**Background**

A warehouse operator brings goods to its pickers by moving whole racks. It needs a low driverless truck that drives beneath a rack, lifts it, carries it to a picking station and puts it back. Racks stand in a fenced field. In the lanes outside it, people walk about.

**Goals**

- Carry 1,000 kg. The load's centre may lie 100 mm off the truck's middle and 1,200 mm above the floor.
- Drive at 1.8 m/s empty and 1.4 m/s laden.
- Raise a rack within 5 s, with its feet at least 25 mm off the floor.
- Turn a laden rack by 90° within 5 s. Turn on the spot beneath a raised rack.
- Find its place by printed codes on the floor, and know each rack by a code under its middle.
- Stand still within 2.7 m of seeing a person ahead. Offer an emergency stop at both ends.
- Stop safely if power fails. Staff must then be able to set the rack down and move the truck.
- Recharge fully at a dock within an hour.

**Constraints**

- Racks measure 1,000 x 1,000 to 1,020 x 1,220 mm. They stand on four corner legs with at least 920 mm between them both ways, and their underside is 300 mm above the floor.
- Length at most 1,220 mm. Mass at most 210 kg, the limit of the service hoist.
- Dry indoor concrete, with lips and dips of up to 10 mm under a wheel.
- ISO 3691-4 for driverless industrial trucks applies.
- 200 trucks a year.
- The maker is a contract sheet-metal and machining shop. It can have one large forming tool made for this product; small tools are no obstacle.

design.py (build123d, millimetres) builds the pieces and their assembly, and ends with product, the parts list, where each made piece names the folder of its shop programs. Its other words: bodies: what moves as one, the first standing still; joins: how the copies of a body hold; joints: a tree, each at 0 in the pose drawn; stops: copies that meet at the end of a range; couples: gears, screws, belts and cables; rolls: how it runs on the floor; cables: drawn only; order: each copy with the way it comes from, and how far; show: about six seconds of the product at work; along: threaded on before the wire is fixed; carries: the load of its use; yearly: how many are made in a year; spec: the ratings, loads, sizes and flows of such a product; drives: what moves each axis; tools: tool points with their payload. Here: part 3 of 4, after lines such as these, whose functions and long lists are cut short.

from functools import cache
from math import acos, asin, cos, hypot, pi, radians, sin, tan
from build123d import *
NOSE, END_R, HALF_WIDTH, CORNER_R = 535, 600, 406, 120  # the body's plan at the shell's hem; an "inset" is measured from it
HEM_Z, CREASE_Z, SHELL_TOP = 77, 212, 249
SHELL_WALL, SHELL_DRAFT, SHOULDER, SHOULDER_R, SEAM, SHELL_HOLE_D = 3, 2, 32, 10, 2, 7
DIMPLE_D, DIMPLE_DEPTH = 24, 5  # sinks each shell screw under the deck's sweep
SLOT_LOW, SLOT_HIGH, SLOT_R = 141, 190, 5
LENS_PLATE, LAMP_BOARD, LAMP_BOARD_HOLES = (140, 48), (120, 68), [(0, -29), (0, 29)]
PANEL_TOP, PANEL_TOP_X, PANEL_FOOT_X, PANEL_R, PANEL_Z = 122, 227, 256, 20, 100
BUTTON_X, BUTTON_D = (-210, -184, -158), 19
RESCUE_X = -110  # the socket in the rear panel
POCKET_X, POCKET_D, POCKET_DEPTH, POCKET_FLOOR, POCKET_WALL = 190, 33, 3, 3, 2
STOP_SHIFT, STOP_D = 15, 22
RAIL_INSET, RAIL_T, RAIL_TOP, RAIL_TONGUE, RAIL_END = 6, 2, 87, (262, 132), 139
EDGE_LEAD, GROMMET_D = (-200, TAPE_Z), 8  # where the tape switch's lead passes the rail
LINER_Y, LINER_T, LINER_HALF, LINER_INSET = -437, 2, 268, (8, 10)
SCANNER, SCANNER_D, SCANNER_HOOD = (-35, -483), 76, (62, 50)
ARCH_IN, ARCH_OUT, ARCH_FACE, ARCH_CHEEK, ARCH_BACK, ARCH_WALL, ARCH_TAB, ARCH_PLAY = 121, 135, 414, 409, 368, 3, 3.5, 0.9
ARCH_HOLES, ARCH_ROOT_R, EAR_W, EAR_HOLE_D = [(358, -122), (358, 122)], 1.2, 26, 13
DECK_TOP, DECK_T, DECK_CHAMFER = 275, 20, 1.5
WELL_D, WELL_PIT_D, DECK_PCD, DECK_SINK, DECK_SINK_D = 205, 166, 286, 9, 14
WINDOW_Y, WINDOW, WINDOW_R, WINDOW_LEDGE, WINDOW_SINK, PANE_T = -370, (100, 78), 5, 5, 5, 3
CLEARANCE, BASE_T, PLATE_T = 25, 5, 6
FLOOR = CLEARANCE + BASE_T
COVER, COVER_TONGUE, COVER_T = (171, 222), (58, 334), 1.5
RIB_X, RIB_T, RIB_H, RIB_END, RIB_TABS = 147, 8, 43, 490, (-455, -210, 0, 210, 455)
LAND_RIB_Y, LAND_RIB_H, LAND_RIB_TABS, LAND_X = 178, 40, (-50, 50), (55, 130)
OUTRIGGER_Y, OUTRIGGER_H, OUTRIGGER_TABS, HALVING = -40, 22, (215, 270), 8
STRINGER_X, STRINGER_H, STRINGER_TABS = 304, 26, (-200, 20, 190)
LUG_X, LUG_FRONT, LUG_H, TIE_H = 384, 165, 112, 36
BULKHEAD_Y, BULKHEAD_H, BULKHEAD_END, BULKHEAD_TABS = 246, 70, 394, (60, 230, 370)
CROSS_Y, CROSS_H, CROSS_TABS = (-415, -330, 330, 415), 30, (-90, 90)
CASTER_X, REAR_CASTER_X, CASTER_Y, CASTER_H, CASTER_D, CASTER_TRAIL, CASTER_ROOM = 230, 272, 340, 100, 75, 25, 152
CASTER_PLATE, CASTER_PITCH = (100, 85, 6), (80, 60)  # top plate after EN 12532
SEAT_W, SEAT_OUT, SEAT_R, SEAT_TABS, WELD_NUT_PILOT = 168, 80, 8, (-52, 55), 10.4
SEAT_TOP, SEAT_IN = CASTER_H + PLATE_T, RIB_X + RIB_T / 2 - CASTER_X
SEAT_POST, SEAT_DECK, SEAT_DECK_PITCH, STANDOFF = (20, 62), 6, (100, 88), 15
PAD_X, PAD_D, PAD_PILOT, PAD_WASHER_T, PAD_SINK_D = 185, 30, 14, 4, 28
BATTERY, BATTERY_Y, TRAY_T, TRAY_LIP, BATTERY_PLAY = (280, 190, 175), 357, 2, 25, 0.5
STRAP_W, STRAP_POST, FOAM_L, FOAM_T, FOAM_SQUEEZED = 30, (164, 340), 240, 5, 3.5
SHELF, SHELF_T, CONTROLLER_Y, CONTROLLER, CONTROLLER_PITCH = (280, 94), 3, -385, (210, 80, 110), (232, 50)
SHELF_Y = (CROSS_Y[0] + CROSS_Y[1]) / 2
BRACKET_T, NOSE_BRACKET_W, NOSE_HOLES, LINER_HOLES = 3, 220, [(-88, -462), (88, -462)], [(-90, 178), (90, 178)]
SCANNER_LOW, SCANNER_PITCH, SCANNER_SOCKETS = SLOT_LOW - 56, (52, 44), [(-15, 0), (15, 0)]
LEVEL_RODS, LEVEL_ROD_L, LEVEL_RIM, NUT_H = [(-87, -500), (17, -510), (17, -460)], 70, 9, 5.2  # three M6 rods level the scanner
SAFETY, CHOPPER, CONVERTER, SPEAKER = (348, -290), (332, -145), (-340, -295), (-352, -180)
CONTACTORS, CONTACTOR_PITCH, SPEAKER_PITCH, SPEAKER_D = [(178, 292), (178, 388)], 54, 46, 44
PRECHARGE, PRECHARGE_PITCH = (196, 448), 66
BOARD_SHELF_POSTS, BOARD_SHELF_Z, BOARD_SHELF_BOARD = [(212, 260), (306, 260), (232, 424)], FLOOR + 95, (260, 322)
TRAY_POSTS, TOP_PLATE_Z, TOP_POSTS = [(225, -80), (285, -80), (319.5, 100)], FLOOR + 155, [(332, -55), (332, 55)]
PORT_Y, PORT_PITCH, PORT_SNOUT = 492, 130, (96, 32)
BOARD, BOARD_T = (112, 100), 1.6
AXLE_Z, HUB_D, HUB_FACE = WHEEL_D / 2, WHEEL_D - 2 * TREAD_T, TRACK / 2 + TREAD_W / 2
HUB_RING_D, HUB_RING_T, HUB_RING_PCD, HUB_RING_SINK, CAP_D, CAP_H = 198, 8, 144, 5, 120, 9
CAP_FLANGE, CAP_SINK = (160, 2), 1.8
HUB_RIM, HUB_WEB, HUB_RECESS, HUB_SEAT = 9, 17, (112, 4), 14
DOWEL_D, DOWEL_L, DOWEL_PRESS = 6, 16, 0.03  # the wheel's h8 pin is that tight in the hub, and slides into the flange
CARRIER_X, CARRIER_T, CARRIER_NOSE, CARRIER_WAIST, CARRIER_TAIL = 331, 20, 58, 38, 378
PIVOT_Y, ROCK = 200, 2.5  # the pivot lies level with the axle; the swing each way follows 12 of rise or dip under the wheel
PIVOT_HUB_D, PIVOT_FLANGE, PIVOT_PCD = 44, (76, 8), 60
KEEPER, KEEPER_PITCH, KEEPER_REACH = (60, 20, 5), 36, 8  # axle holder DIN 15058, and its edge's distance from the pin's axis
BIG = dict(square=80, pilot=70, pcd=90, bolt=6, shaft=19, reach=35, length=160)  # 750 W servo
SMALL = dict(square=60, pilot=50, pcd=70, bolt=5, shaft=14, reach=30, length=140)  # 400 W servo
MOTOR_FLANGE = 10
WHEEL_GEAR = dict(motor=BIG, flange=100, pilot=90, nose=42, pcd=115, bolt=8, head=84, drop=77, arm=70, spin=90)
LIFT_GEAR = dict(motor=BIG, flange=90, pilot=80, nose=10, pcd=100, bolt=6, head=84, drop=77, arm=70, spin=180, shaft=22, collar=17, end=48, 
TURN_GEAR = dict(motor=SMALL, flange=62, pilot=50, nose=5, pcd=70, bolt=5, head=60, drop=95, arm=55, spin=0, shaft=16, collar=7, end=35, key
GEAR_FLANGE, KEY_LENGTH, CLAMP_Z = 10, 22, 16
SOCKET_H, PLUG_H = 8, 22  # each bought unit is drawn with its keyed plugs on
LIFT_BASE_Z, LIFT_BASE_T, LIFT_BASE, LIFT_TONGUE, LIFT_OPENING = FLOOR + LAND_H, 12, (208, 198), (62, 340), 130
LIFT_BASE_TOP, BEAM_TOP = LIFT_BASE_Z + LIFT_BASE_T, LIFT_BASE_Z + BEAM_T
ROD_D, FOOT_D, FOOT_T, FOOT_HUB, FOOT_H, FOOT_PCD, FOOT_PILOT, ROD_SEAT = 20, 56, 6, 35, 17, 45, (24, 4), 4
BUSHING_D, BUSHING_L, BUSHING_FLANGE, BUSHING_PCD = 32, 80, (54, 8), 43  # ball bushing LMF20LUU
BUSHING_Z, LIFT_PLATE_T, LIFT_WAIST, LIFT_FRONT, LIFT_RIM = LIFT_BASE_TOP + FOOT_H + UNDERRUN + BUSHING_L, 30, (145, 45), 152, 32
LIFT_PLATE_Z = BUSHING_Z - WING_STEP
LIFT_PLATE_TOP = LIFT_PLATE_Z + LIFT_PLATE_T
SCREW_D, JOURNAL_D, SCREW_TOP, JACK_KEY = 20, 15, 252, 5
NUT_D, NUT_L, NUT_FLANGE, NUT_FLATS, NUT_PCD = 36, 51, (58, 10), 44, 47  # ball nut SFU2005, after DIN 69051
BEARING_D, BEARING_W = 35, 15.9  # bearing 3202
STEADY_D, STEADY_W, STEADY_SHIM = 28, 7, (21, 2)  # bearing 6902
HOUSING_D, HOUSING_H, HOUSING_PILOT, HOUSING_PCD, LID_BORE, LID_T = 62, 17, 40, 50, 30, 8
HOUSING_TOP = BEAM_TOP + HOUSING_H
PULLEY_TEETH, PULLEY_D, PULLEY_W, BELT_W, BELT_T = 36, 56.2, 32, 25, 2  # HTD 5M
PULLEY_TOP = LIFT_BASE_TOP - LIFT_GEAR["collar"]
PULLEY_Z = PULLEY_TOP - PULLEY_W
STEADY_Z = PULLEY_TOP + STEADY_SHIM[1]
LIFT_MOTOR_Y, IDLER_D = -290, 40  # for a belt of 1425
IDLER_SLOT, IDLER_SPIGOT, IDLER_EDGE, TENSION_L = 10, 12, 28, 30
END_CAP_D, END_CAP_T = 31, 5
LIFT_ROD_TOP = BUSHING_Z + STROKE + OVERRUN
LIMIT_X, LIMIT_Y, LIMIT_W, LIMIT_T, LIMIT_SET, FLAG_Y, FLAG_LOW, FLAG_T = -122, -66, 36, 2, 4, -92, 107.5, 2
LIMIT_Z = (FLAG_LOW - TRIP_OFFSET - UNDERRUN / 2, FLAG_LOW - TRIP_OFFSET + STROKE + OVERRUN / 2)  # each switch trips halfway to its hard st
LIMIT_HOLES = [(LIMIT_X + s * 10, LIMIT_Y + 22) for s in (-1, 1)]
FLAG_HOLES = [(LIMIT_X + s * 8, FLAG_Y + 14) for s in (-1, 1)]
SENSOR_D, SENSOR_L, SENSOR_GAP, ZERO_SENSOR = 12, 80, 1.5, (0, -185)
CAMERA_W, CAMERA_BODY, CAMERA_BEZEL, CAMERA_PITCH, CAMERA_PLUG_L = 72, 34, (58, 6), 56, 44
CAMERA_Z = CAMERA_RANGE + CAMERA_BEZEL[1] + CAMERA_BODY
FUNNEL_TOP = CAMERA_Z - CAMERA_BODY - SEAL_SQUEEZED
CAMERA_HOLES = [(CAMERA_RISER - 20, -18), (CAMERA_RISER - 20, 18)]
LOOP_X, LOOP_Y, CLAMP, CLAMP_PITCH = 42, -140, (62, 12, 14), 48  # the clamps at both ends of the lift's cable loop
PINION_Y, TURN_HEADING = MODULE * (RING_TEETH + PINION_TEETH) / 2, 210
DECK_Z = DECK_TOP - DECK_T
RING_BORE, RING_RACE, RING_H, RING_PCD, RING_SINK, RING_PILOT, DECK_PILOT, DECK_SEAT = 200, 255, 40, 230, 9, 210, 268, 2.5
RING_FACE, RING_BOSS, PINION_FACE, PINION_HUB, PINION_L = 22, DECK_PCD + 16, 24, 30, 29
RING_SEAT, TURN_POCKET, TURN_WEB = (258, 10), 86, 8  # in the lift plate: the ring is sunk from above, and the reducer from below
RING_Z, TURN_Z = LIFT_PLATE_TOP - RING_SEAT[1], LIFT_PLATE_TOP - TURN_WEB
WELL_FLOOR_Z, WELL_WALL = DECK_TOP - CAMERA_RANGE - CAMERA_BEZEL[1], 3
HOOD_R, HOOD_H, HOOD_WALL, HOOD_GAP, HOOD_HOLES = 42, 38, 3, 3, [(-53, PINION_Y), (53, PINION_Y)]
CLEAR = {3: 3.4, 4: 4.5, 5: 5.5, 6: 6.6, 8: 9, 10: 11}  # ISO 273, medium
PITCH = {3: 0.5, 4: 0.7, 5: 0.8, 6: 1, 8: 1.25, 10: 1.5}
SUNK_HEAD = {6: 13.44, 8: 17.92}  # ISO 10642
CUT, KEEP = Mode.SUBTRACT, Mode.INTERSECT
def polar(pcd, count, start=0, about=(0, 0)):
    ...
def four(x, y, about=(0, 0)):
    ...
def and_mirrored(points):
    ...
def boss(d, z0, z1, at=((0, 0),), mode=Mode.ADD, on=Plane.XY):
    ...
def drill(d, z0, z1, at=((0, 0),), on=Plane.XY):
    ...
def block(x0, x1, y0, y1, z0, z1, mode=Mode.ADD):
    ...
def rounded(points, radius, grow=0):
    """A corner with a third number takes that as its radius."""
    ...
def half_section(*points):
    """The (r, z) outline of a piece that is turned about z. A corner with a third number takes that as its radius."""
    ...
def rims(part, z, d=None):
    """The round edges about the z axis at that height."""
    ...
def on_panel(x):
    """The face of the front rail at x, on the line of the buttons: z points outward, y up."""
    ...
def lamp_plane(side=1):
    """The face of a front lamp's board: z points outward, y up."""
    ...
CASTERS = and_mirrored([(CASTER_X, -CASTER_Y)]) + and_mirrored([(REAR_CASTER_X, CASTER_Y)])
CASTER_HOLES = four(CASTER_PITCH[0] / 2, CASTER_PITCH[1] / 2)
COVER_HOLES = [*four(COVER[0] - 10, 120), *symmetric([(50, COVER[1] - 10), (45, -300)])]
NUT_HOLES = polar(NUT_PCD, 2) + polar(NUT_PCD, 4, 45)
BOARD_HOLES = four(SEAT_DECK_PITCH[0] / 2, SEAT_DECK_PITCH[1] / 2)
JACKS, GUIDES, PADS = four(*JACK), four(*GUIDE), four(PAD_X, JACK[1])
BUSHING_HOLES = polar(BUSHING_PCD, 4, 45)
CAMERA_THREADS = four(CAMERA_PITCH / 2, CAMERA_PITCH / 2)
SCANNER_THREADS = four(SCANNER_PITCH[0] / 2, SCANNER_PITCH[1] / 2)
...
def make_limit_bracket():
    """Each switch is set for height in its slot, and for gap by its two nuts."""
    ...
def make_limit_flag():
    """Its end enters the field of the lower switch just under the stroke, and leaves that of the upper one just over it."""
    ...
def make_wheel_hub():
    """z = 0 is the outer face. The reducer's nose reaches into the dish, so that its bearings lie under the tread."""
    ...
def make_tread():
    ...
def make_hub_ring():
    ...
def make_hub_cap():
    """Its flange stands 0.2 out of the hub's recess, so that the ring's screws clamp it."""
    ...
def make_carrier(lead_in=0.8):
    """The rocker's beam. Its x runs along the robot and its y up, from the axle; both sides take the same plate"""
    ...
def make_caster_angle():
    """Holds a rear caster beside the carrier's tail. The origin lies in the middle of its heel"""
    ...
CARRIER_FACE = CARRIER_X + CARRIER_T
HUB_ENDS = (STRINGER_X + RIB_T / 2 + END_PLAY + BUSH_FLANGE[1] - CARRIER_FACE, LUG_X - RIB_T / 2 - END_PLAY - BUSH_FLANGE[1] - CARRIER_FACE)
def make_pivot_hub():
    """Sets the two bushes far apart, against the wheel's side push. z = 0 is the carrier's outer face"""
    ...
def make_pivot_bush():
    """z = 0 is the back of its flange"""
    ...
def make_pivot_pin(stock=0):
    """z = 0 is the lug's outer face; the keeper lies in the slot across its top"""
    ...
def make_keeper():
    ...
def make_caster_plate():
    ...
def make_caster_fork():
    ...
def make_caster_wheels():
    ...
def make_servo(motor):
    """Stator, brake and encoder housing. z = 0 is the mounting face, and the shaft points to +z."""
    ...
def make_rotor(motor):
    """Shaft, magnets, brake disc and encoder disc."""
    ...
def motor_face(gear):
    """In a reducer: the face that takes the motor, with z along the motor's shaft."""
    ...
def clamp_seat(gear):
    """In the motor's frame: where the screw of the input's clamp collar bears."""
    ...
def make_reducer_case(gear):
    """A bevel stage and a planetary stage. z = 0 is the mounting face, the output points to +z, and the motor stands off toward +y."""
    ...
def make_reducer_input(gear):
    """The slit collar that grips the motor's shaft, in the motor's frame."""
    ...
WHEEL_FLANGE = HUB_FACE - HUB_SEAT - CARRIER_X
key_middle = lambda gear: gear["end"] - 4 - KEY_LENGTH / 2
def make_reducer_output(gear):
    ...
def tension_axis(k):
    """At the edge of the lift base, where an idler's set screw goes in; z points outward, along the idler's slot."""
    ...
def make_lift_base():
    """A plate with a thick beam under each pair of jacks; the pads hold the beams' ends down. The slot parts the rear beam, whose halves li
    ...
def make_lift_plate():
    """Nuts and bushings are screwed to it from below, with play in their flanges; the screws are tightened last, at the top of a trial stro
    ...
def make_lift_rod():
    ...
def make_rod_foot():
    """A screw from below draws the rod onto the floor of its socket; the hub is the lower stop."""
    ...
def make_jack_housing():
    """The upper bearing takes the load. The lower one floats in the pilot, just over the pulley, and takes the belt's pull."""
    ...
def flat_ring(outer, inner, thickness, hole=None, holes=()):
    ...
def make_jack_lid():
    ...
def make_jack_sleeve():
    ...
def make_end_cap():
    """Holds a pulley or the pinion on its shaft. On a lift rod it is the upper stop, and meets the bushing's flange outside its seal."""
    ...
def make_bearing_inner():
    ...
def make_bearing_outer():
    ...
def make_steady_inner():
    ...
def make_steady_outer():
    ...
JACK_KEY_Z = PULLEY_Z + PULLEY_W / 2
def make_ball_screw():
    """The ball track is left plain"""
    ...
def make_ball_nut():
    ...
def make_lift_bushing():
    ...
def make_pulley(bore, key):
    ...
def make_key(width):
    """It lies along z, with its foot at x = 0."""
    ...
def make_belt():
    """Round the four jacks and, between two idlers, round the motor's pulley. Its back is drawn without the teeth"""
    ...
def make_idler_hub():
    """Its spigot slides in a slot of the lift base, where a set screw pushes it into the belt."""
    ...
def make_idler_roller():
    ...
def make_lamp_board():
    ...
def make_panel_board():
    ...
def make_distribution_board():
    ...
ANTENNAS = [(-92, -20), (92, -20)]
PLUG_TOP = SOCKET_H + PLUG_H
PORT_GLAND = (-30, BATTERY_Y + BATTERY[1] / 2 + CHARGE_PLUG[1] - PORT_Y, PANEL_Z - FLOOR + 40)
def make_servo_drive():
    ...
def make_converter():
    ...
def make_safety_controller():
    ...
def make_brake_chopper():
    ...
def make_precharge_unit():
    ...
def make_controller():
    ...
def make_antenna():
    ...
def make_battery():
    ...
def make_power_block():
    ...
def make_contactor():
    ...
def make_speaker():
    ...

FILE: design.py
def make_charging_port():
    """Two power pads and two signal pins, on a foot."""
    face, z = NOSE - 2 - PORT_Y, PANEL_Z - FLOOR
    with BuildPart() as port:
        block(-PORT_PITCH / 2 - 9, PORT_PITCH / 2 + 9, -14, 14, 0, 6)
        block(-52, 52, -14, 26, 0, z + 20)
        extrude(Plane.XZ * rounded(four(PORT_SNOUT[0] / 2, PORT_SNOUT[1] / 2, (0, z)), 4), amount=face, dir=(0, 1, 0))
        for x in (-28, 28):
            block(x - 14, x + 14, face - 4, face, z - 11, z + 11, CUT)
        drill(5, -face, 6 - face, [(0, z - 6), (0, z + 6)], on=Plane.XZ)
        boss(22, z + 20, PORT_GLAND[2], [PORT_GLAND[:2]])
        drill(CLEAR[5], 0, 6, PORT_HOLES)
    return port.part


def make_scanner():
    """Its origin lies on the floor, under the axis of its hood."""
    r = SCANNER_D / 2
    with BuildPart() as scanner:
        block(-r, r, -r, r + 2, SCANNER_LOW, SLOT_LOW - LINER_T - 3)
        fillet(scanner.edges().filter_by(Axis.Z).group_by(Axis.Y)[0], 20)
        revolve(half_section((0, SLOT_LOW - 10), (r - 0.5, SLOT_LOW - 10), (r - 0.5, SLOT_LOW + 12), (r - 3, SLOT_LOW + 14), (SCANNER_HOOD[0] / 2, SLOT_LOW + 14),
                             (SCANNER_HOOD[1] / 2, SLOT_HIGH - 3), (0, SLOT_HIGH - 3)))
        boss(13, SCANNER_LOW - SOCKET_H, SCANNER_LOW, SCANNER_SOCKETS)
        boss(10, SCANNER_LOW - PLUG_TOP, SCANNER_LOW, SCANNER_SOCKETS)
        drill(4, SCANNER_LOW, SCANNER_LOW + 10, SCANNER_THREADS)
    return scanner.part

CAMERA_SOCKET = Plane((CAMERA_W / 2, 0, CAMERA_BODY / 2), x_dir=(0, 1, 0), z_dir=(1, 0, 0))


def make_camera():
    """A code reader with a ring light; the barrel of its lens keeps their windows apart. z = 0 is its back, and it looks along +z."""
    bezel, front = CAMERA_BEZEL[0], CAMERA_BODY + CAMERA_BEZEL[1]
    with BuildPart() as camera:
        extrude(rounded(four(CAMERA_W / 2, CAMERA_W / 2), 8), amount=CAMERA_BODY, dir=(0, 0, 1))
        boss(bezel, CAMERA_BODY, front)
        chamfer(rims(camera, front), 1)
        drill(bezel - 6, front - 3, front)
        boss(5, front - 3, front - 1, polar(bezel - 16, 12))
        boss(32, 0, front)
        drill(26, front - 1, front)
        boss(12, 0, 12, on=CAMERA_SOCKET)
        drill(4, 0, 10, CAMERA_THREADS)
        drill(4, CAMERA_BODY - 10, CAMERA_BODY, CAMERA_THREADS)
    return camera.part


def make_camera_plug():
    """z = 0 is the camera's side."""
    with BuildPart() as plug:
        boss(15, 4, CAMERA_PLUG_L - 12)
        boss(10, 4, CAMERA_PLUG_L)
        drill(12, 0, 12.5)
    return plug.part


def make_inductive_switch():
    """z = 0 is its sensing face."""
    with BuildPart() as switch:
        boss(SENSOR_D, -SENSOR_L, 0)
        chamfer(switch.edges().filter_by(GeomType.CIRCLE), 0.5)
    return switch.part


BUTTON_L, STOP_L = 28, 33


def make_button():
    with BuildPart() as button:
        boss(BUTTON_D, -BUTTON_L, 0)
        boss(BUTTON_D + 3, 0, 2.5)
        chamfer(rims(button, 2.5), 1)
        drill(BUTTON_D - 3, 1.5, 2.5)
        boss(BUTTON_D - 5, 1.5, 3)
    return button.part


def make_key_switch():
    with BuildPart() as switch:
        boss(BUTTON_D, -BUTTON_L, 0)
        boss(BUTTON_D + 3, 0, 5)
        chamfer(rims(switch, 5), 1.5)
        block(-1, 1, -4, 4, -8, 5, CUT)
    return switch.part


def make_rescue_socket():
    """Four sunk contacts and a key."""
    with BuildPart() as body:
        boss(BUTTON_D, -BUTTON_L, 0)
        boss(BUTTON_D + 3, 0, 3)
        chamfer(rims(body, 3), 1)
        drill(BUTTON_D - 5, -6, 3)
        block(-1, 1, 0, BUTTON_D / 2 - 1, -6, 3, CUT)
        drill(2, -14, 0, polar(7, 4, 45))
    return body.part


def make_emergency_stop():
    with BuildPart() as stop:
        revolve(half_section((0, -STOP_L), (STOP_D / 2, -STOP_L), (STOP_D / 2, 0), (13.5, 0), (13.5, 7), (9, 7), (9, 12.5), (17, 13), (17, 18), (13, 20.5), (0, 21)))
    return stop.part


# ---------------------------------------------------------------- standard parts
HEADS = {"ISO4762": {3: (5.5, 3), 4: (7, 4), 5: (8.5, 5), 6: (10, 6), 8: (13, 8), 10: (16, 10)}, "ISO7380": {3: (5.7, 1.65), 4: (7.6, 2.2), 5: (9.5, 2.75), 6: (10.5, 3.3), 8: (14, 4.4)}}


def countersunk_screw(d, length):
    """z = 0 is the top of its head."""
    r = SUNK_HEAD[d] / 2
    with BuildPart() as screw:
        revolve(half_section((0, -length), (d / 2 - 0.5, -length), (d / 2, 0.5 - length), (d / 2, d / 2 - r), (r, 0), (0, 0)))
        with BuildSketch():
            RegularPolygon(0.32 * d, 6, major_radius=False)
        extrude(amount=-0.38 * d, mode=CUT)
    return screw.part


@cache
def make_screw(standard, d, length):
    if standard == "ISO10642":
        return countersunk_screw(d, length)
    across, high = HEADS[standard][d]
    crown = [(across / 2, 0.9 * high), (0.45 * across, high)] if standard == "ISO4762" else [(across / 2, 0.15 * high), (0.45 * across, 0.4 * high), (0.34 * across, 0.76 * high), (0.21 * across, high)]
    with BuildPart() as screw:
        revolve(half_section((0, -length), (d / 2 - 0.5, -length), (d / 2, 0.5 - length), (d / 2, 0), (across / 2, 0), *crown, (0, high)))
        with BuildSketch(Plane.XY.offset(high)):
            RegularPolygon(d * (0.4 if standard == "ISO4762" else 0.3), 6, major_radius=False)
        extrude(amount=-0.55 * high, mode=CUT)
    return screw.part


def make_tapping_screw():
    with BuildPart() as screw:
        revolve(half_section((0, -9.5), (0.3, -9.5), (1.45, -7.2), (1.45, 0), (2.75, 0), (2.75, 1.4), (1.8, 2.4), (0, 2.4)))
    return screw.part


def make_set_screw(d, length):
    with BuildPart() as screw:
        boss(d, -length, 0)
        chamfer(rims(screw, -length), 0.6)
        with BuildSketch():
            RegularPolygon(d / 4, 6, major_radius=False)
        extrude(amount=-0.39 * length, mode=CUT)
    return screw.part


def make_dowel():
    with BuildPart() as dowel:
        boss(DOWEL_D, 0, DOWEL_L)
        chamfer(dowel.edges().filter_by(GeomType.CIRCLE), 0.6)
    return dowel.part


def make_nut(d, flats, high):
    with BuildPart() as nut:
        with BuildSketch():
            RegularPolygon(flats / 2, 6, major_radius=False, rotation=30)
            Circle(d / 2, mode=CUT)
        extrude(amount=high)
    return nut.part


def make_weld_nut():
    with BuildPart() as nut:
        add(make_nut(8, 14, 6.5))
        boss(WELD_NUT_PILOT, -0.9, 0)
        drill(8, -0.9, 0)
    return nut.part


STUD_L, POST_TOP = 6, SHELL_TOP - DIMPLE_DEPTH - SHELL_WALL
POSTS = {"Long post": POST_TOP - SEAT_TOP, "Rear post": POST_TOP - BOARD_SHELF_Z - PLATE_T, "Short post": POST_TOP - TOP_PLATE_Z - PLATE_T,
         "Shelf post": BOARD_SHELF_Z - FLOOR, "Tray post": TOP_PLATE_Z - FLOOR}


def make_post(d, flats, length):
    """A hexagon spacer, with a stud below and a tapped hole above."""
    with BuildPart() as post:
        with BuildSketch():
            RegularPolygon(flats / 2, 6, major_radius=False)
        extrude(amount=length)
        boss(d, -STUD_L, 0)
        drill(d, length - 11, length)
    return post.part


# ---------------------------------------------------------------- where each copy stands
HERE, TURNED, FLIP = Location(), Rot(Z=180), Rot(X=180)
SIDES = (HERE, TURNED)
HANDS = (1, -1)  # left and right
both = lambda places: [side * place for side in SIDES for place in places]
spots = lambda points, z, frame=HERE, turn=HERE: [frame * Pos(x, y, z) * turn for x, y in points]
spots_on = lambda frames, points, z, turn=HERE: [place for frame in frames for place in spots(points, z, frame, turn)]
lengthwise = lambda x, thickness, z=FLOOR: [Pos(s * x - thickness / 2, 0, z) * Plane.YZ.location for s in HANDS]
crosswise = lambda x, y: Pos(x, y + PLATE_T / 2, FLOOR) * Plane.XZ.location
outward = lambda x, y, z: [Pos(s * x, y, z) * side * Plane.YZ.location for s, side in zip(HANDS, SIDES)]
either_face_up = lambda z: [Pos(Z=z), Pos(Z=z + PLATE_T) * Rot(Y=180)]

AXLES = [Pos(s * CARRIER_X, 0, AXLE_Z) * Rot(Y=s * 90) for s in HANDS]
HUBS = [axle * Pos(Z=HUB_FACE - CARRIER_X) for axle in AXLES]
HUB_RINGS = [hub * Pos(Z=CAP_FLANGE[1] - CAP_SINK) for hub in HUBS]
PIVOTS, LUGS, HEELS = outward(CARRIER_FACE, PIVOT_Y, AXLE_Z), outward(LUG_X + RIB_T / 2, PIVOT_Y, AXLE_Z), outward(CARRIER_X, CASTER_Y, CASTER_H)
CASTER_PLATES = spots(CASTERS, 0)
LIFT_REDUCER = Pos(0, LIFT_MOTOR_Y, LIFT_BASE_TOP) * Rot(Y=180) * Rot(Z=90)
TURN_REDUCER = Pos(0, PINION_Y, TURN_Z) * Rot(Z=TURN_HEADING)
TURN_SHAFT = Pos(0, PINION_Y, TURN_Z) * Rot(Z=-90)
motor_on = lambda frame, gear: frame * motor_face(gear).location * Rot(Z=gear["spin"])
BIG_INPUTS = [*[motor_on(axle, WHEEL_GEAR) for axle in AXLES], motor_on(LIFT_REDUCER, LIFT_GEAR)]
BIG_MOTORS = [BIG_INPUTS[0], BIG_INPUTS[1] * TURNED, BIG_INPUTS[2]]  # the sockets of both wheel motors face up
TURN_MOTOR = motor_on(TURN_REDUCER, TURN_GEAR)
SEATS = [Pos(*at) * side for at, side in zip(CASTERS, SIDES)]
POWER_BLOCK, DISTRIBUTION_BOARD = [Pos(*at, BOARD_SHELF_Z + PLATE_T + STANDOFF) * side for at, side in zip(and_mirrored([BOARD_SHELF_BOARD]), SIDES)]
PANEL_BOARD = SEATS[1] * Pos(SEAT_DECK, 0, SEAT_TOP + STANDOFF)
BOARD_SEATS = [POWER_BLOCK, PANEL_BOARD, DISTRIBUTION_BOARD]
LAMPS = both([lamp_plane(side).location for side in (1, -1)])
LAMP_BOARDS = [lamp * Pos(Z=-BOARD_T) for lamp in LAMPS]
POCKET = on_panel(POCKET_X).location
STOP = POCKET * Pos(STOP_SHIFT, 0, -POCKET_DEPTH)
*BUTTONS, KEY_SWITCH = both([on_panel(x).location for x in (BUTTON_X[0], BUTTON_X[2], BUTTON_X[1])])  # the key switch stands between the two rear buttons
RESCUE_SOCKET = TURNED * on_panel(RESCUE_X).location
PANEL_PARTS = (*BUTTONS, KEY_SWITCH, RESCUE_SOCKET)
CAMERAS = [Pos(Z=CAMERA_Z) * FLIP * Rot(Z=90), Pos(Z=WELL_FLOOR_Z - CAMERA_BODY) * Rot(Z=-90)]
SENSORS = [*[Pos(LIMIT_X, FLAG_Y + SENSOR_GAP, z) * Rot(X=90) for z in LIMIT_Z], Pos(*ZERO_SENSOR, DECK_Z - SENSOR_GAP)]
CAMERA_PLUGS = [camera * CAMERA_SOCKET.location for camera in CAMERAS]
CABLE_CLAMPS = [Pos(LOOP_X, LOOP_Y, z) * Rot(X=turn) * Pos(Z=-CLAMP[1] / 2) for z, turn in ((BEAM_TOP, 90), (LIFT_PLATE_Z, -90))]
TENSIONERS = [Pos(Z=LIFT_BASE_Z) * tension_axis(k).location for k in range(2)]
SERVO_DRIVES = spots(DRIVES, FLOOR)
CONTROLLER_AT = Pos(0, CONTROLLER_Y, FLOOR + CROSS_H + SHELF_T)
NOSE_FACE = Plane.XZ.offset(-LINER_Y).location
key_at = lambda shaft, width, z: Pos(shaft / 2 - width / 2 - 0.5, 0, z)
shaft_end = lambda gear: Pos(Z=gear["collar"] + (PULLEY_W if gear is LIFT_GEAR else PINION_L))
END_CAPS = [*spots(JACKS, PULLEY_Z, turn=FLIP), LIFT_REDUCER * shaft_end(LIFT_GEAR), TURN_SHAFT * shaft_end(TURN_GEAR), *spots(GUIDES, LIFT_ROD_TOP)]
FEET = spots(GUIDES, LIFT_BASE_TOP)
ARCH_WASHERS = both(spots(ARCH_HOLES, FLOOR + ARCH_TAB))
GROMMETS = both([on_panel(EDGE_LEAD[0]).location * Pos(Y=EDGE_LEAD[1] - PANEL_Z)])
motor_screws = lambda motor, frames: spots_on(frames, polar(motor["pcd"], 4, 45), -MOTOR_FLANGE, FLIP)

# Each kind of screw: standard, thread, length, places. All that go into metal get medium-strength threadlocker, and so does the zero target,
# except the arch, well, camera, liner and shell screws: it cracks the ABS that they clamp. They come with a dry polyamide patch, DIN 267-28,
# and are tightened past the patch's drag by 0.1 N m (M3), 0.2 (M4) or 0.6 (M5).
SCREWS = {
    "Caster screw": ("ISO4762", 8, 20, spots_on(CASTER_PLATES[:2], CASTER_HOLES, CASTER_H - CASTER_PLATE[2], FLIP)),
    "Rear caster screw": ("ISO4762", 8, 16, spots_on(CASTER_PLATES[2:], CASTER_HOLES, CASTER_H - CASTER_PLATE[2], FLIP)),
    "Cover screw": ("ISO7380", 4, 8, spots(COVER_HOLES, CLEARANCE - COVER_T, turn=FLIP)),
    "Rod screw": ("ISO10642", 8, 20, [foot * Pos(Z=-FOOT_PILOT[1]) * FLIP for foot in FEET]),
    "Angle screw": ("ISO4762", 8, 30, spots_on(HEELS, ANGLE_HOLES, CARRIER_T)),
    "Pivot screw": ("ISO4762", 8, 25, spots_on(PIVOTS, PIVOT_HOLES, PIVOT_FLANGE[1])),
    "Keeper screw": ("ISO7380", 8, 12, spots_on(LUGS, KEEPER_HOLES, KEEPER[2])),
    "Wheel reducer screw": ("ISO4762", 8, 30, spots_on(AXLES, gear_holes(WHEEL_GEAR), CARRIER_T)),
    "Motor screw": ("ISO4762", 6, 20, motor_screws(BIG, BIG_MOTORS)),
    "Turn motor screw": ("ISO4762", 5, 20, motor_screws(SMALL, [TURN_MOTOR])),
    "Clamp screw": ("ISO4762", 4, 12, [*[at * clamp_seat(WHEEL_GEAR).location for at in BIG_INPUTS], TURN_MOTOR * clamp_seat(TURN_GEAR).location]),
    "Wheel screw": ("ISO4762", 6, 20, spots_on(HUBS, FLANGE_HOLES, -HUB_RECESS[1])),
    "Hub ring screw": ("ISO4762", 5, 16, spots_on(HUB_RINGS, polar(HUB_RING_PCD, 6, 30), HUB_RING_T - HUB_RING_SINK)),
    "Top plate screw": ("ISO7380", 5, 16, spots(and_mirrored(TRAY_POSTS), TOP_PLATE_Z + PLATE_T)),
    "Shelf screw": ("ISO7380", 5, 16, spots(and_mirrored(BOARD_SHELF_POSTS), BOARD_SHELF_Z + PLATE_T)),
    "Arch screw": ("ISO4762", 5, 10, [washer * Pos(Z=1) for washer in ARCH_WASHERS]),
    "Pad screw": ("ISO4762", 10, 30, spots(PADS, LIFT_BASE_TOP + PAD_WASHER_T)),
    "Jack screw": ("ISO7380", 5, 50, spots(around(JACKS, polar(HOUSING_PCD, 4, 45)), LIFT_BASE_Z, turn=FLIP)),
    "End screw": ("ISO10642", 6, 16, [cap * Pos(Z=END_CAP_T) for cap in END_CAPS]),
    "Lift reducer screw": ("ISO7380", 6, 20, spots(gear_holes(LIFT_GEAR), LIFT_BASE_T, LIFT_REDUCER)),
    "Turn reducer screw": ("ISO7380", 5, 16, spots(gear_holes(TURN_GEAR), TURN_WEB, TURN_REDUCER)),
    "Idler screw": ("ISO4762", 8, 30, spots(IDLERS, LIFT_BASE_TOP + PAD_WASHER_T)),
    "Lift foot screw": ("ISO4762", 5, 16, spots([p for at in GUIDES for p in foot_holes(at)], LIFT_BASE_TOP + FOOT_T)),
    "Bracket screw": ("ISO4762", 5, 12, spots(CAMERA_HOLES, LIFT_BASE_TOP + BRACKET_T) + spots(LIMIT_HOLES, LIFT_BASE_TOP + LIMIT_T)),
    "Ball nut screw": ("ISO4762", 6, 25, spots(around(JACKS, NUT_HOLES), LIFT_PLATE_Z - NUT_FLANGE[1], turn=FLIP)),
    "Bushing screw": ("ISO4762", 5, 20, spots(around(GUIDES, BUSHING_HOLES), BUSHING_Z - BUSHING_FLANGE[1], turn=FLIP)),
    "Cable clamp screw": ("ISO4762", 4, 25, [clamp * Pos(x, CLAMP[2], CLAMP[1] / 2) * Rot(X=-90) for clamp in CABLE_CLAMPS for x, _ in CLAMP_HOLES]),
    "Flag screw": ("ISO4762", 4, 10, spots(FLAG_HOLES, LIFT_PLATE_Z - FLAG_T, turn=FLIP)),
    "Ring screw": ("ISO4762", 8, 45, spots(polar(RING_PCD, 8, 22.5), RING_Z + RING_H - RING_SINK)),
    "Hood screw": ("ISO7380", 4, 10, spots(HOOD_HOLES, LIFT_PLATE_TOP + HOOD_WALL)),
    "Well screw": ("ISO7380", 4, 10, spots(polar(RING_PCD, 4), RING_Z + RING_H + WELL_WALL)),
    "Camera screw": ("ISO4762", 4, 10, spots(CAMERA_THREADS, CAMERA_Z + BRACKET_T) + spots(CAMERA_THREADS, WELL_FLOOR_Z + WELL_WALL)),
    "Deck screw": ("ISO4762", 8, 25, spots(polar(DECK_PCD, 8, 22.5), DECK_TOP - DECK_SINK)),
    "Strap screw": ("ISO4762", 5, 12, spots(and_mirrored([STRAP_POST]), BOARD_SHELF_Z + BRACKET_T)),
    "Nose screw": ("ISO4762", 5, 8, spots(NOSE_HOLES, FLOOR + BRACKET_T)),
    "Scanner screw": ("ISO7380", 4, 10, spots(around([SCANNER], SCANNER_THREADS), SCANNER_LOW - BRACKET_T, turn=FLIP)),
    "Liner screw": ("ISO7380", 3, 5, spots(LINER_HOLES, LINER_T, NOSE_FACE)),
    "Port screw": ("ISO4762", 5, 12, spots(around([(0, PORT_Y)], PORT_HOLES), FLOOR + 6)),
    "Case screw": ("ISO4762", 4, 8, spots(FLOOR_UNIT_HOLES, FLOOR + 3)),
    "Controller screw": ("ISO4762", 3, 6, spots(CONTROLLER_HOLES, 3, CONTROLLER_AT)),
    "Board screw": ("ISO4762", 4, 10, [p for at, top in zip(BOARD_SEATS, (4, BOARD_T, BOARD_T)) for p in spots(BOARD_HOLES, top, at)]),
    "Shell screw": ("ISO7380", 5, 12, both(spots(SHELL_HOLES, POST_TOP + SHELL_WALL + 1))),
}

AT = {
    **{name: screw[3] for name, screw in SCREWS.items()},
    "Base plate": [Pos(Z=CLEARANCE)],
    "Long rib": lengthwise(RIB_X, RIB_T),
    "Cross rib": [crosswise(0, y) for y in CROSS_Y],
    "Land rib": [Pos(0, LAND_RIB_Y + RIB_T / 2, FLOOR) * Plane.XZ.location],
    "Stringer": lengthwise(STRINGER_X, RIB_T),
    "Outrigger": [side * crosswise(0, s * OUTRIGGER_Y) for s, side in zip(HANDS, SIDES)],
    "Bulkhead": [crosswise(0, BULKHEAD_Y)],
    "Pivot lug": lengthwise(LUG_X, RIB_T),
    "Lug tie": [crosswise(s * (STRINGER_X + LUG_X) / 2, LUG_FRONT + PLATE_T / 2) for s in HANDS],
    "Caster seat": SEATS,
    "Weld nut": [p for seat in SEATS for p in spots(CASTER_HOLES, SEAT_TOP, seat)],
    "Floor cover": [Pos(Z=CLEARANCE - COVER_T)],
    "Camera hood": [Pos(Z=CLEARANCE)],
    "Hood seal": [Pos(Z=FUNNEL_TOP)],
    "Grommet": GROMMETS,
    "Arch washer": ARCH_WASHERS,
    "Lift pad": spots(PADS, FLOOR),
    "Battery tray": [Pos(0, BATTERY_Y, FLOOR + CROSS_H)],
    "Controller shelf": [Pos(0, SHELF_Y, FLOOR + CROSS_H)],
    **dict.fromkeys(("Front rail", "Front shell", "Slot liner", "Nose bracket", "Camera bracket", "Limit bracket", "Limit flag", "Bumper", "Tape switch"), [HERE]),
    **dict.fromkeys(("Rear rail", "Rear shell", "Rear bumper", "Rear tape switch"), [TURNED]),
    "Arch trim": list(SIDES),
    **dict.fromkeys(("Left lamp housing", "Left lens"), LAMPS[0::2]),
    **dict.fromkeys(("Right lamp housing", "Right lens"), LAMPS[1::2]),
    "Lamp board": LAMP_BOARDS,
    "Lamp screw": [p for board in LAMP_BOARDS for p in spots(LAMP_BOARD_HOLES, 0, board, FLIP)],
    "Stop pocket": both([POCKET]),
    "Emergency stop": both([STOP]),
    "Stop nut": both([STOP * Pos(Z=-POCKET_FLOOR) * FLIP]),
    "Button": BUTTONS,
    "Key switch": [KEY_SWITCH],
    "Rescue socket": [RESCUE_SOCKET],
    "Button nut": [at * Pos(Z=-RAIL_T - 0.1) * FLIP for at in PANEL_PARTS],
    "Long post": spots(SHELL_HOLES[:2], SEAT_TOP),
    "Rear post": spots(SHELL_HOLES[:2], BOARD_SHELF_Z + PLATE_T, TURNED),
    "Short post": both(spots(SHELL_HOLES[2:], TOP_PLATE_Z + PLATE_T)),
    "Shelf post": spots(SHELF_POSTS, FLOOR),
    "Tray post": spots(and_mirrored(TRAY_POSTS), FLOOR),
    "Shell washer": both(spots(SHELL_HOLES, POST_TOP + SHELL_WALL)),
    "Caster plate": CASTER_PLATES,
    "Caster fork": spots(CASTERS, 0),
    "Caster wheels": spots(around(CASTERS, [(0, CASTER_TRAIL)]), CASTER_D / 2),
    "Rod foot": FEET,
    "Top plate": either_face_up(TOP_PLATE_Z),
    "Board shelf": either_face_up(BOARD_SHELF_Z),
    "Carrier": lengthwise(CARRIER_X + CARRIER_T / 2, CARRIER_T, AXLE_Z),
    "Caster angle": [Pos(s * CARRIER_X, CASTER_Y, CASTER_H) * side * TURNED for s, side in zip(HANDS, SIDES)],
    "Angle dowel": spots_on(HEELS, ANGLE_DOWELS, -DOWEL_L / 2),
    "Pivot hub": PIVOTS,
    "Pivot bush": [pivot * Pos(Z=z) * turn for pivot in PIVOTS for z, turn in zip(HUB_ENDS, (FLIP, HERE))],
    **dict.fromkeys(("Pivot pin", "Keeper"), LUGS),
    **dict.fromkeys(("Wheel reducer", "Wheel reducer output"), AXLES),
    "Wheel reducer input": BIG_INPUTS[:2],
    **dict.fromkeys(("Servo motor", "Servo rotor"), BIG_MOTORS),
    "Wheel dowel": spots_on(HUBS, [FLANGE_DOWEL], -HUB_RECESS[1] - DOWEL_L),
    **dict.fromkeys(("Wheel hub", "Tread"), HUBS),
    "Hub ring": HUB_RINGS,
    "Hub cap": [hub * Pos(Z=-CAP_SINK) for hub in HUBS],
    "Lift base": [Pos(Z=LIFT_BASE_Z)],
    "Pad washer": spots(PADS, LIFT_BASE_TOP),
    "Jack housing": spots(JACKS, BEAM_TOP),
    "Jack lid": spots(JACKS, HOUSING_TOP),
    **dict.fromkeys(("Bearing inner ring", "Bearing outer ring"), spots(JACKS, HOUSING_TOP - BEARING_W)),
    "Ball screw": spots(JACKS, 0),
    "Ball nut": spots(JACKS, LIFT_PLATE_Z),
    "Jack sleeve": spots(JACKS, STEADY_Z + STEADY_W),
    **dict.fromkeys(("Steady inner ring", "Steady outer ring"), spots(JACKS, STEADY_Z)),
    "Pulley shim": spots(JACKS, PULLEY_TOP),
    "Jack pulley": spots(JACKS, PULLEY_Z),
    "Key": [*spots(JACKS, 0, turn=key_at(JOURNAL_D, JACK_KEY, JACK_KEY_Z)), TURN_SHAFT * key_at(TURN_GEAR["shaft"], TURN_GEAR["key"], key_middle(TURN_GEAR))],
    "Lift key": [LIFT_REDUCER * key_at(LIFT_GEAR["shaft"], LIFT_GEAR["key"], key_middle(LIFT_GEAR))],
    "End cap": END_CAPS,
    **dict.fromkeys(("Lift reducer", "Lift reducer output"), [LIFT_REDUCER]),
    "Lift reducer input": BIG_INPUTS[2:],
    "Motor pulley": [LIFT_REDUCER * Pos(Z=LIFT_GEAR["collar"])],
    "Belt": [Pos(Z=PULLEY_Z + PULLEY_W / 2)],
    **dict.fromkeys(("Idler hub", "Idler roller"), spots(IDLERS, 0)),
    "Idler washer": spots(IDLERS, LIFT_BASE_TOP),
    "Tension screw": [at * Pos(Z=TENSION_L + IDLER_SPIGOT / 2 - IDLER_EDGE) for at in TENSIONERS],
    "Tension nut": TENSIONERS,
    "Cable clamp": CABLE_CLAMPS,
    "Lift rod": spots(GUIDES, LIFT_BASE_TOP + ROD_SEAT),
    "Lift bushing": spots(GUIDES, BUSHING_Z),
    "Lift plate": [Pos(Z=LIFT_PLATE_Z)],
    "Gear hood": [Pos(Z=LIFT_PLATE_TOP)],
    "Slewing inner ring": [Pos(Z=RING_Z)],
    "Slewing outer ring": [Pos(Z=DECK_Z - RING_H)],
    "Turn reducer": [TURN_REDUCER],
    "Turn reducer output": [TURN_SHAFT],
    **dict.fromkeys(("Turn motor", "Turn rotor", "Turn reducer input"), [TURN_MOTOR]),
    "Pinion": [TURN_SHAFT * Pos(Z=TURN_GEAR["collar"])],
    "Camera well": [Pos(Z=WELL_FLOOR_Z)],
    "Camera": CAMERAS,
    "Camera plug": CAMERA_PLUGS,
    "Inductive switch": SENSORS,
    "Switch nut": [*[Pos(LIMIT_X, y, z) * Rot(X=90) for z in LIMIT_Z for y in (LIMIT_Y, LIMIT_Y + LIMIT_T + 6)], *[Pos(*ZERO_SENSOR, z) for z in (LIFT_PLATE_TOP, BUSHING_Z - 6)]],
    "Deck": [Pos(Z=DECK_Z)],
    "Deck window": [Pos(Z=DECK_TOP - WINDOW_SINK)],
    "Zero target": [Pos(*ZERO_SENSOR, DECK_Z) * FLIP],
    "Battery": [Pos(0, BATTERY_Y, BATTERY_Z)],
    "Battery strap": [Pos(Y=STRAP_POST[1])],
    "Strap foam": [Pos(0, STRAP_POST[1], STRAP_Z - FOAM_T)],
    "Charging port": [Pos(0, PORT_Y, FLOOR)],
    "Standoff": [p for at in BOARD_SEATS for p in spots(BOARD_HOLES, -STANDOFF, at)],
    "Power block": [POWER_BLOCK],
    "Panel board": [PANEL_BOARD],
    "Distribution board": [DISTRIBUTION_BOARD],
    "Contactor": spots(CONTACTORS, FLOOR),
    "Precharge unit": spots([PRECHARGE], FLOOR),
    "Brake chopper": spots([CHOPPER], FLOOR),
    "Converter": spots([CONVERTER], FLOOR),
    "Safety controller": spots([SAFETY], FLOOR),
    "Speaker": spots([SPEAKER], FLOOR),
    "Servo drive": SERVO_DRIVES,
    "Controller": [CONTROLLER_AT],
    "Antenna": spots(ANTENNAS, CONTROLLER[2], CONTROLLER_AT),
    "Scanner": [Pos(*SCANNER)],
    "Scanner plate": [Pos(Z=SCANNER_LOW - BRACKET_T)],
    "Level rod": spots(LEVEL_RODS, CLEARANCE),
    "Level nut": spots(LEVEL_RODS[:2], FLOOR) + spots(LEVEL_RODS[2:], FLOOR + BRACKET_T) + spots(LEVEL_RODS, SCANNER_LOW - BRACKET_T - NUT_H) + spots(LEVEL_RODS, SCANNER_LOW),
}


def copies(name, piece=None):
    piece = make_screw(*SCREWS[name][:3]) if piece is None else piece
    return [place * piece for place in AT[name]]


if __name__ == "__main__":
    assembly = Compound(children=[
        *copies("Base plate", make_base_plate()),  # Base plate
        *copies("Long rib", make_long_rib()),  # Long rib
        *copies("Cross rib", make_cross_rib()),  # Cross rib
        *copies("Land rib", make_land_rib()),  # Land rib
        *copies("Outrigger", make_outrigger()),  # Outrigger
        *copies("Stringer", make_stringer()),  # Stringer
        *copies("Bulkhead", make_bulkhead()),  # Bulkhead
        *copies("Pivot lug", make_pivot_lug()),  # Pivot lug
        *copies("Lug tie", make_lug_tie()),  # Lug tie

        *copies("Caster seat", make_caster_seat()),  # Caster seat
        *copies("Weld nut", make_weld_nut()),  # Weld nut
        *copies("Floor cover", make_floor_cover()),  # Floor cover
        *copies("Camera hood", make_camera_hood()),  # Camera hood
        *copies("Hood seal", make_hood_seal()),  # Hood seal
        *copies("Lift pad", make_lift_pad()),  # Lift pad
        *copies("Battery tray", make_battery_tray()),  # Battery tray
        *copies("Controller shelf", make_controller_shelf()),  # Controller shelf
        *copies("Front rail", make_front_rail()),  # Front rail
        *copies("Front shell", make_front_shell()),  # Front shell
        *copies("Slot liner", make_slot_liner()),  # Slot liner
        *copies("Nose bracket", make_nose_bracket()),  # Nose bracket
        *copies("Camera bracket", make_camera_bracket()),  # Camera bracket
        *copies("Limit bracket", make_limit_bracket()),  # Limit bracket
        *copies("Limit flag", make_limit_flag()),  # Limit flag
        *copies("Rear rail", make_rear_rail()),  # Rear rail
        *copies("Rear shell", make_rear_shell()),  # Rear shell
        *copies("Bumper", make_bumper()),  # Bumper
        *copies("Tape switch", make_tape_switch()),  # Tape switch
        *copies("Rear bumper", make_rear_bumper()),  # Rear bumper
        *copies("Rear tape switch", make_rear_tape_switch()),  # Rear tape switch
        *copies("Grommet", make_grommet()),  # Grommet
        *copies("Arch trim", make_arch_trim()),  # Arch trim
        *copies("Arch washer", flat_ring(10, 5.3, 1)),  # Arch washer
        *copies("Left lamp housing", make_left_lamp_housing()),  # Left lamp housing
        *copies("Right lamp housing", make_right_lamp_housing()),  # Right lamp housing
        *copies("Left lens", make_left_lens()),  # Left lens
        *copies("Right lens", make_right_lens()),  # Right lens
        *copies("Lamp board", make_lamp_board()),  # Lamp board
        *copies("Lamp screw", make_tapping_screw()),  # Lamp screw
        *copies("Stop pocket", make_stop_pocket()),  # Stop pocket
        *copies("Emergency stop", make_emergency_stop()),  # Emergency stop
        *copies("Stop nut", make_nut(STOP_D, 26, 4)),  # Stop nut
        *copies("Button", make_button()),  # Button
        *copies("Key switch", make_key_switch()),  # Key switch
        *copies("Rescue socket", make_rescue_socket()),  # Rescue socket
        *copies("Button nut", make_nut(BUTTON_D, 22, 3)),  # Button nut
        *copies("Long post", make_post(5, 10, POSTS["Long post"])),  # Long post
        *copies("Rear post", make_post(5, 10, POSTS["Rear post"])),  # Rear post
        *copies("Short post", make_post(5, 10, POSTS["Short post"])),  # Short post
        *copies("Shelf post", make_post(5, 10, POSTS["Shelf post"])),  # Shelf post
        *copies("Tray post", make_post(5, 10, POSTS["Tray post"])),  # Tray post
        *copies("Shell washer", flat_ring(15, 5.3, 1)),  # Shell washer
        *copies("Caster plate", make_caster_plate()),  # Caster plate
        *copies("Caster fork", make_caster_fork()),  # Caster fork
        *copies("Caster wheels", make_caster_wheels()),  # Caster wheels
        *copies("Rod foot", make_rod_foot()),  # Rod foot
        *copies("Top plate", make_top_plate()),  # Top plate
        *copies("Board shelf", make_board_shelf()),  # Board shelf
        *copies("Carrier", make_carrier()),  # Carrier
        *copies("Caster angle", make_caster_angle()),  # Caster angle
        *copies("Angle dowel", make_dowel()),  # Angle dowel
        *copies("Pivot hub", make_pivot_hub()),  # Pivot hub
        *copies("Pivot bush", make_pivot_bush()),  # Pivot bush
        *copies("Pivot pin", make_pivot_pin()),  # Pivot pin
        *copies("Keeper", make_keeper()),  # Keeper
        *copies("Wheel reducer", make_reducer_case(WHEEL_GEAR)),  # Wheel reducer
        *copies("Wheel reducer output", make_reducer_output(WHEEL_GEAR)),  # Wheel reducer output
        *copies("Wheel reducer input", make_reducer_input(WHEEL_GEAR)),  # Wheel reducer input
        *copies("Servo motor", make_servo(BIG)),  # Servo motor
        *copies("Servo rotor", make_rotor(BIG)),  # Servo rotor
        *copies("Wheel dowel", make_dowel()),  # Wheel dowel
        *copies("Wheel hub", make_wheel_hub()),  # Wheel hub
        *copies("Tread", make_tread()),  # Tread
        *copies("Hub ring", make_hub_ring()),  # Hub ring
        *copies("Hub cap", make_hub_cap()),  # Hub cap
        *copies("Lift base", make_lift_base()),  # Lift base
        *copies("Pad washer", flat_ring(25, 10.5, PAD_WASHER_T)),  # Pad washer
        *copies("Jack housing", make_jack_housing()),  # Jack housing
        *copies("Jack lid", make_jack_lid()),  # Jack lid
        *copies("Bearing inner ring", make_bearing_inner()),  # Bearing inner ring
        *copies("Bearing outer ring", make_bearing_outer()),  # Bearing outer ring
        *copies("Ball screw", make_ball_screw()),  # Ball screw
        *copies("Ball nut", make_ball_nut()),  # Ball nut
        *copies("Jack sleeve", make_jack_sleeve()),  # Jack sleeve
        *copies("Steady inner ring", make_steady_inner()),  # Steady inner ring
        *copies("Steady outer ring", make_steady_outer()),  # Steady outer ring
        *copies("Pulley shim", flat_ring(STEADY_SHIM[0], JOURNAL_D + 0.1, STEADY_SHIM[1])),  # Pulley shim
        *copies("Jack pulley", make_pulley(JOURNAL_D, JACK_KEY)),  # Jack pulley
        *copies("Key", make_key(JACK_KEY)),  # Key
        *copies("Lift key", make_key(LIFT_GEAR["key"])),  # Lift key
        *copies("End cap", make_end_cap()),  # End cap
        *copies("Lift reducer", make_reducer_case(LIFT_GEAR)),  # Lift reducer
        *copies("Lift reducer output", make_reducer_output(LIFT_GEAR)),  # Lift reducer output
        *copies("Lift reducer input", make_reducer_input(LIFT_GEAR)),  # Lift reducer input
        *copies("Motor pulley", make_pulley(LIFT_GEAR["shaft"], LIFT_GEAR["key"])),  # Motor pulley
        *copies("Belt", make_belt()),  # Belt
        *copies("Idler hub", make_idler_hub()),  # Idler hub
        *copies("Idler roller", make_idler_roller()),  # Idler roller
        *copies("Idler washer", flat_ring(21, 8.4, PAD_WASHER_T)),  # Idler washer
        *copies("Tension screw", make_set_screw(6, TENSION_L)),  # Tension screw
        *copies("Tension nut", make_nut(6, 10, NUT_H)),  # Tension nut
        *copies("Cable clamp", make_cable_clamp()),  # Cable clamp
        *copies("Lift rod", make_lift_rod()),  # Lift rod
        *copies("Lift bushing", make_lift_bushing()),  # Lift bushing
        *copies("Lift plate", make_lift_plate()),  # Lift plate
        *copies("Slewing inner ring", make_slewing_inner_ring()),  # Slewing inner ring
        *copies("Slewing outer ring", make_slewing_outer_ring()),  # Slewing outer ring
        *copies("Turn reducer", make_reducer_case(TURN_GEAR)),  # Turn reducer
        *copies("Turn reducer output", make_reducer_output(TURN_GEAR)),  # Turn reducer output
        *copies("Turn motor", make_servo(SMALL)),  # Turn motor
        *copies("Turn rotor", make_rotor(SMALL)),  # Turn rotor
        *copies("Turn reducer input", make_reducer_input(TURN_GEAR)),  # Turn reducer input
        *copies("Pinion", make_pinion()),  # Pinion
        *copies("Gear hood", make_gear_hood()),  # Gear hood
        *copies("Camera well", make_camera_well()),  # Camera well
        *copies("Camera", make_camera()),  # Camera
        *copies("Camera plug", make_camera_plug()),  # Camera plug
        *copies("Inductive switch", make_inductive_switch()),  # Inductive switch
        *copies("Switch nut", make_nut(SENSOR_D, 18, 6)),  # Switch nut
        *copies("Deck", make_deck()),  # Deck
        *copies("Deck window", make_deck_window()),  # Deck window
        *copies("Zero target", make_set_screw(8, 10)),  # Zero target
        *copies("Battery", make_battery()),  # Battery
        *copies("Battery strap", make_battery_strap()),  # Battery strap
        *copies("Strap foam", make_strap_foam()),  # Strap foam
        *copies("Charging port", make_charging_port()),  # Charging port
        *copies("Standoff", make_post(4, 7, STANDOFF)),  # Standoff
        *copies("Power block", make_power_block()),  # Power block
        *copies("Panel board", make_panel_board()),  # Panel board
        *copies("Distribution board", make_distribution_board()),  # Distribution board
        *copies("Contactor", make_contactor()),  # Contactor
        *copies("Precharge unit", make_precharge_unit()),  # Precharge unit
        *copies("Brake chopper", make_brake_chopper()),  # Brake chopper
        *copies("Converter", make_converter()),  # Converter
        *copies("Safety controller", make_safety_controller()),  # Safety controller
        *copies("Speaker", make_speaker()),  # Speaker
        *copies("Servo drive", make_servo_drive()),  # Servo drive
        *copies("Controller", make_controller()),  # Controller
        *copies("Antenna", make_antenna()),  # Antenna
        *copies("Scanner", make_scanner()),  # Scanner
        *copies("Scanner plate", make_scanner_plate()),  # Scanner plate
        *copies("Level rod", make_level_rod()),  # Level rod
        *copies("Level nut", make_nut(6, 10, NUT_H)),  # Level nut
        *copies("Caster screw"),  # Caster screw
        *copies("Rear caster screw"),  # Rear caster screw
        *copies("Angle screw"),  # Angle screw
        *copies("Pivot screw"),  # Pivot screw
        *copies("Keeper screw"),  # Keeper screw
        *copies("Cover screw"),  # Cover screw
        *copies("Rod screw"),  # Rod screw
        *copies("Wheel reducer screw"),  # Wheel reducer screw
        *copies("Motor screw"),  # Motor screw
        *copies("Turn motor screw"),  # Turn motor screw
        *copies("Clamp screw"),  # Clamp screw
        *copies("Wheel screw"),  # Wheel screw
        *copies("Hub ring screw"),  # Hub ring screw
        *copies("Top plate screw"),  # Top plate screw
        *copies("Shelf screw"),  # Shelf screw
        *copies("Arch screw"),  # Arch screw
        *copies("Pad screw"),  # Pad screw
        *copies("Jack screw"),  # Jack screw
        *copies("End screw"),  # End screw
        *copies("Lift reducer screw"),  # Lift reducer screw
        *copies("Turn reducer screw"),  # Turn reducer screw
        *copies("Idler screw"),  # Idler screw
        *copies("Lift foot screw"),  # Lift foot screw
        *copies("Bracket screw"),  # Bracket screw
        *copies("Ball nut screw"),  # Ball nut screw
        *copies("Bushing screw"),  # Bushing screw
        *copies("Cable clamp screw"),  # Cable clamp screw
        *copies("Flag screw"),  # Flag screw
        *copies("Ring screw"),  # Ring screw
        *copies("Hood screw"),  # Hood screw
        *copies("Well screw"),  # Well screw
        *copies("Camera screw"),  # Camera screw
        *copies("Deck screw"),  # Deck screw
        *copies("Strap screw"),  # Strap screw
        *copies("Nose screw"),  # Nose screw
        *copies("Scanner screw"),  # Scanner screw
        *copies("Liner screw"),  # Liner screw
        *copies("Port screw"),  # Port screw
        *copies("Case screw"),  # Case screw
        *copies("Controller screw"),  # Controller screw
        *copies("Board screw"),  # Board screw
        *copies("Shell screw"),  # Shell screw
    ])


# ---------------------------------------------------------------- the product
def each(name, share=0, of=1):
    """The names of a piece's copies, or of one of several equal shares of them."""
    count = len(AT[name]) // of
    return [f"{name}-{k + 1}" for k in range(share * count, (share + 1) * count)]


every = lambda *names: [copy for name in names for copy in each(name)]
share = lambda k, of, *names: [copy for name in names for copy in each(name, k, of)]
point = lambda frame, *at: [round(v, 2) + 0 for v in (frame * Pos(*at)).position]
way = lambda frame, *along: [round(v, 4) + 0 for v in (frame * Pos(*along)).position - frame.position]
made = lambda name, material, finish, **more: {name: {"folder": name.lower().replace(" ", "_"), "material": material, "finish": finish, **more}}


def bought(name, sold_as, finish=None, grams=None, threads=None, **more):
    given = dict(bought=sold_as, finish=finish, grams=grams, threads=threads, **more)
    return {name: {key: value for key, value in given.items() if value}}


def thread(d, z0, z1, at=((0, 0),), on=Plane.XY, male=False, pitch=None):
    return [{"male": male, "d": d, "pitch": pitch or PITCH[d], "from": point(on.location, x, y, z0), "to": point(on.location, x, y, z1)} for x, y in at]


def reducer(name, sold_as, gear, grams):
    motor = gear["motor"]
    case = thread(gear["bolt"], 0, -GEAR_FLANGE, gear_holes(gear)) + thread(motor["bolt"], 0, 14, polar(motor["pcd"], 4, 45), motor_face(gear))
    output = thread(6, gear["end"], gear["end"] - 16) if "shaft" in gear else thread(6, WHEEL_FLANGE, WHEEL_FLANGE - 14, FLANGE_HOLES)
    clamp = thread(4, -4.1, -13, on=clamp_seat(gear))
    return bought(name, sold_as, "aluminium", grams[0], case) | bought(name + " output", sold_as, "steel", grams[1], output) | bought(name + " input", sold_as, "steel", grams[2], clamp)


post = lambda d, length: thread(d, 0, -STUD_L, male=True) + thread(d, length, length - 11)
CHARCOAL, BLACK, STEEL, ALLOY = "#3f4245 paint", "#1c1d1f plastic", "structural steel S355", "aluminium 6061-T6"
BIG_SERVO = "servo motor 48 V 750 W 2.39 N m 3000 rpm, 80 frame, IP65, with 2500-line encoder and spring-applied stopping brake 24 V, 4 N m, for 3 kJ a stop"
SMALL_SERVO = "servo motor 48 V 400 W 1.27 N m 3000 rpm, 60 frame, IP65, with 24 V brake and 2500-line encoder"
CASTER = "twin-wheel swivel caster, 75 mm, hard polyurethane on steel cores, height 100, plate 100 x 85, 600 kg"
SLEWING = "four-point slewing bearing 200 x 320 x 55, lip-sealed, outside gear m2.5 z126"
BALL_SCREW = "ball screw SFU2005 C7 with wipers, 213 long, end machined"
BEARING = "double-row angular-contact ball bearing 3202-2RS, 15 x 35 x 15.9"
IDLER_UNIT = "flat belt idler 40 x 28 on two sealed ball bearings, spigot 12 tapped M8"
SAFETY_EDGE = "safety edge 24 V, hollow EPDM profile 48 x 16 with a tape switch, trips at 80 N, cut to length with closed ends"
TAIL_EDGE = "safety edge 24 V, hollow EPDM profile 48 x 16 to 28 with a tape switch, trips at 80 N, made to the contour with closed ends"

PIECES = (
    made("Base plate", STEEL, CHARCOAL) | made("Long rib", STEEL, CHARCOAL) | made("Cross rib", STEEL, CHARCOAL) | made("Land rib", STEEL, CHARCOAL) | made("Outrigger", STEEL, CHARCOAL)
    | made("Stringer", STEEL, CHARCOAL) | made("Bulkhead", STEEL, CHARCOAL) | made("Pivot lug", STEEL, CHARCOAL) | made("Lug tie", STEEL, CHARCOAL) | made("Caster seat", "mild steel S235", CHARCOAL)
    | made("Lift pad", "mild steel S235", CHARCOAL) | made("Front rail", "steel DC01", CHARCOAL) | made("Rear rail", "steel DC01", CHARCOAL)
    | made("Battery tray", "steel DC01", CHARCOAL) | made("Controller shelf", "steel DC01", CHARCOAL)
    | made("Front shell", "ABS V0", "white plastic") | made("Rear shell", "ABS V0", "white plastic")
    | made("Slot liner", "ABS V0", "#232527 plastic") | made("Arch trim", "ABS V0", "#3f4245 plastic") | made("Stop pocket", "ABS V0", "#e6a82a plastic")
    | made("Left lamp housing", "ABS V0", "#3f4852 plastic") | made("Right lamp housing", "ABS V0", "#3f4852 plastic")
    | made("Left lens", "PC", "#eefaff plastic") | made("Right lens", "PC", "#eefaff plastic")
    | made("Lamp board", "FR4", "white plastic") | made("Panel board", "FR4", "green plastic") | made("Distribution board", "FR4", "green plastic")
    | made("Deck", ALLOY, "#444749 paint") | made("Deck window", "acrylic", "#74787b plastic") | made("Camera well", "ABS V0", BLACK)
    | made("Pinion", "case-hardening steel 16MnCr5", "steel")
    | made("Wheel hub", ALLOY, "#303234 paint") | made("Tread", "TPU", "#303234 plastic") | made("Hub ring", ALLOY, "#a9abae paint") | made("Hub cap", ALLOY, "#e4e5e7 paint")
    | made("Carrier", ALLOY, "aluminium") | made("Caster angle", STEEL, "zinc steel") | made("Pivot hub", "free-cutting steel 11SMnPb30", "blackened steel") | made("Pivot pin", "steel C45", "steel")
    | made("Top plate", ALLOY, "aluminium") | made("Board shelf", ALLOY, "aluminium") | made("Cable clamp", "acetal (POM)", BLACK)
    | made("Lift rod", "hardened shaft steel", "steel") | made("Rod foot", "free-cutting steel 11SMnPb30", "blackened steel")
    | made("Lift base", ALLOY, "aluminium") | made("Lift plate", ALLOY, "#2a2b2d paint") | made("Jack housing", "free-cutting steel 11SMnPb30", "blackened steel")
    | made("Jack lid", "mild steel S235", "zinc steel") | made("Jack sleeve", "free-cutting steel 11SMnPb30", "blackened steel")
    | made("End cap", STEEL, "zinc steel") | made("Gear hood", "PA12", "#2a2b2d plastic") | made("Floor cover", "aluminium 5052-H32", "aluminium") | made("Camera hood", "ABS V0", BLACK)
    | made("Battery strap", "steel DC01", "zinc steel") | made("Nose bracket", "steel DC01", "zinc steel") | made("Camera bracket", "steel DC01", "zinc steel")
    | made("Limit bracket", "steel DC01", "zinc steel") | made("Limit flag", "steel DC01", "zinc steel") | made("Scanner plate", "steel DC01", "zinc steel")
    | bought("Caster plate", CASTER, "zinc steel", 550) | bought("Caster fork", CASTER, "zinc steel", 450)
    | bought("Caster wheels", CASTER, "#303234 plastic", 600)
    | bought("Pivot bush", "flanged bush ISO 2795, 25 x 32 x 20, oil-filled", "bronze", 50, material="sintered bronze") | bought("Keeper", "axle holder DIN 15058, 20 x 5", "zinc steel", 42)
    | bought("Angle dowel", "ISO2338 6x16") | bought("Wheel dowel", "ISO2338 6x16")
    | bought("Servo motor", BIG_SERVO, BLACK, 2600) | bought("Servo rotor", BIG_SERVO, "steel", 950)
    | bought("Turn motor", SMALL_SERVO, BLACK, 1250) | bought("Turn rotor", SMALL_SERVO, "steel", 450)
    | reducer("Wheel reducer", "right-angle planetary reducer 15:1, size 90, flange output on tapered bearings, 6 kN radial, IP65", WHEEL_GEAR, (2700, 1300, 200))
    | reducer("Lift reducer", "right-angle planetary reducer 15:1, size 90, keyed shaft 22, IP65", LIFT_GEAR, (2800, 520, 200))
    | reducer("Turn reducer", "right-angle planetary reducer 15:1, size 60, 125 long from its face, keyed shaft 16 on tapered bearings, 3 kN radial, IP65", TURN_GEAR, (1450, 350, 100))
    | bought("Ball screw", BALL_SCREW, "steel", 430, thread(6, PULLEY_Z + 1, PULLEY_Z + 17))
    | bought("Ball nut", BALL_SCREW, "steel", 350)
    | bought("Bearing inner ring", BEARING, "steel", 30) | bought("Bearing outer ring", BEARING, "steel", 40)
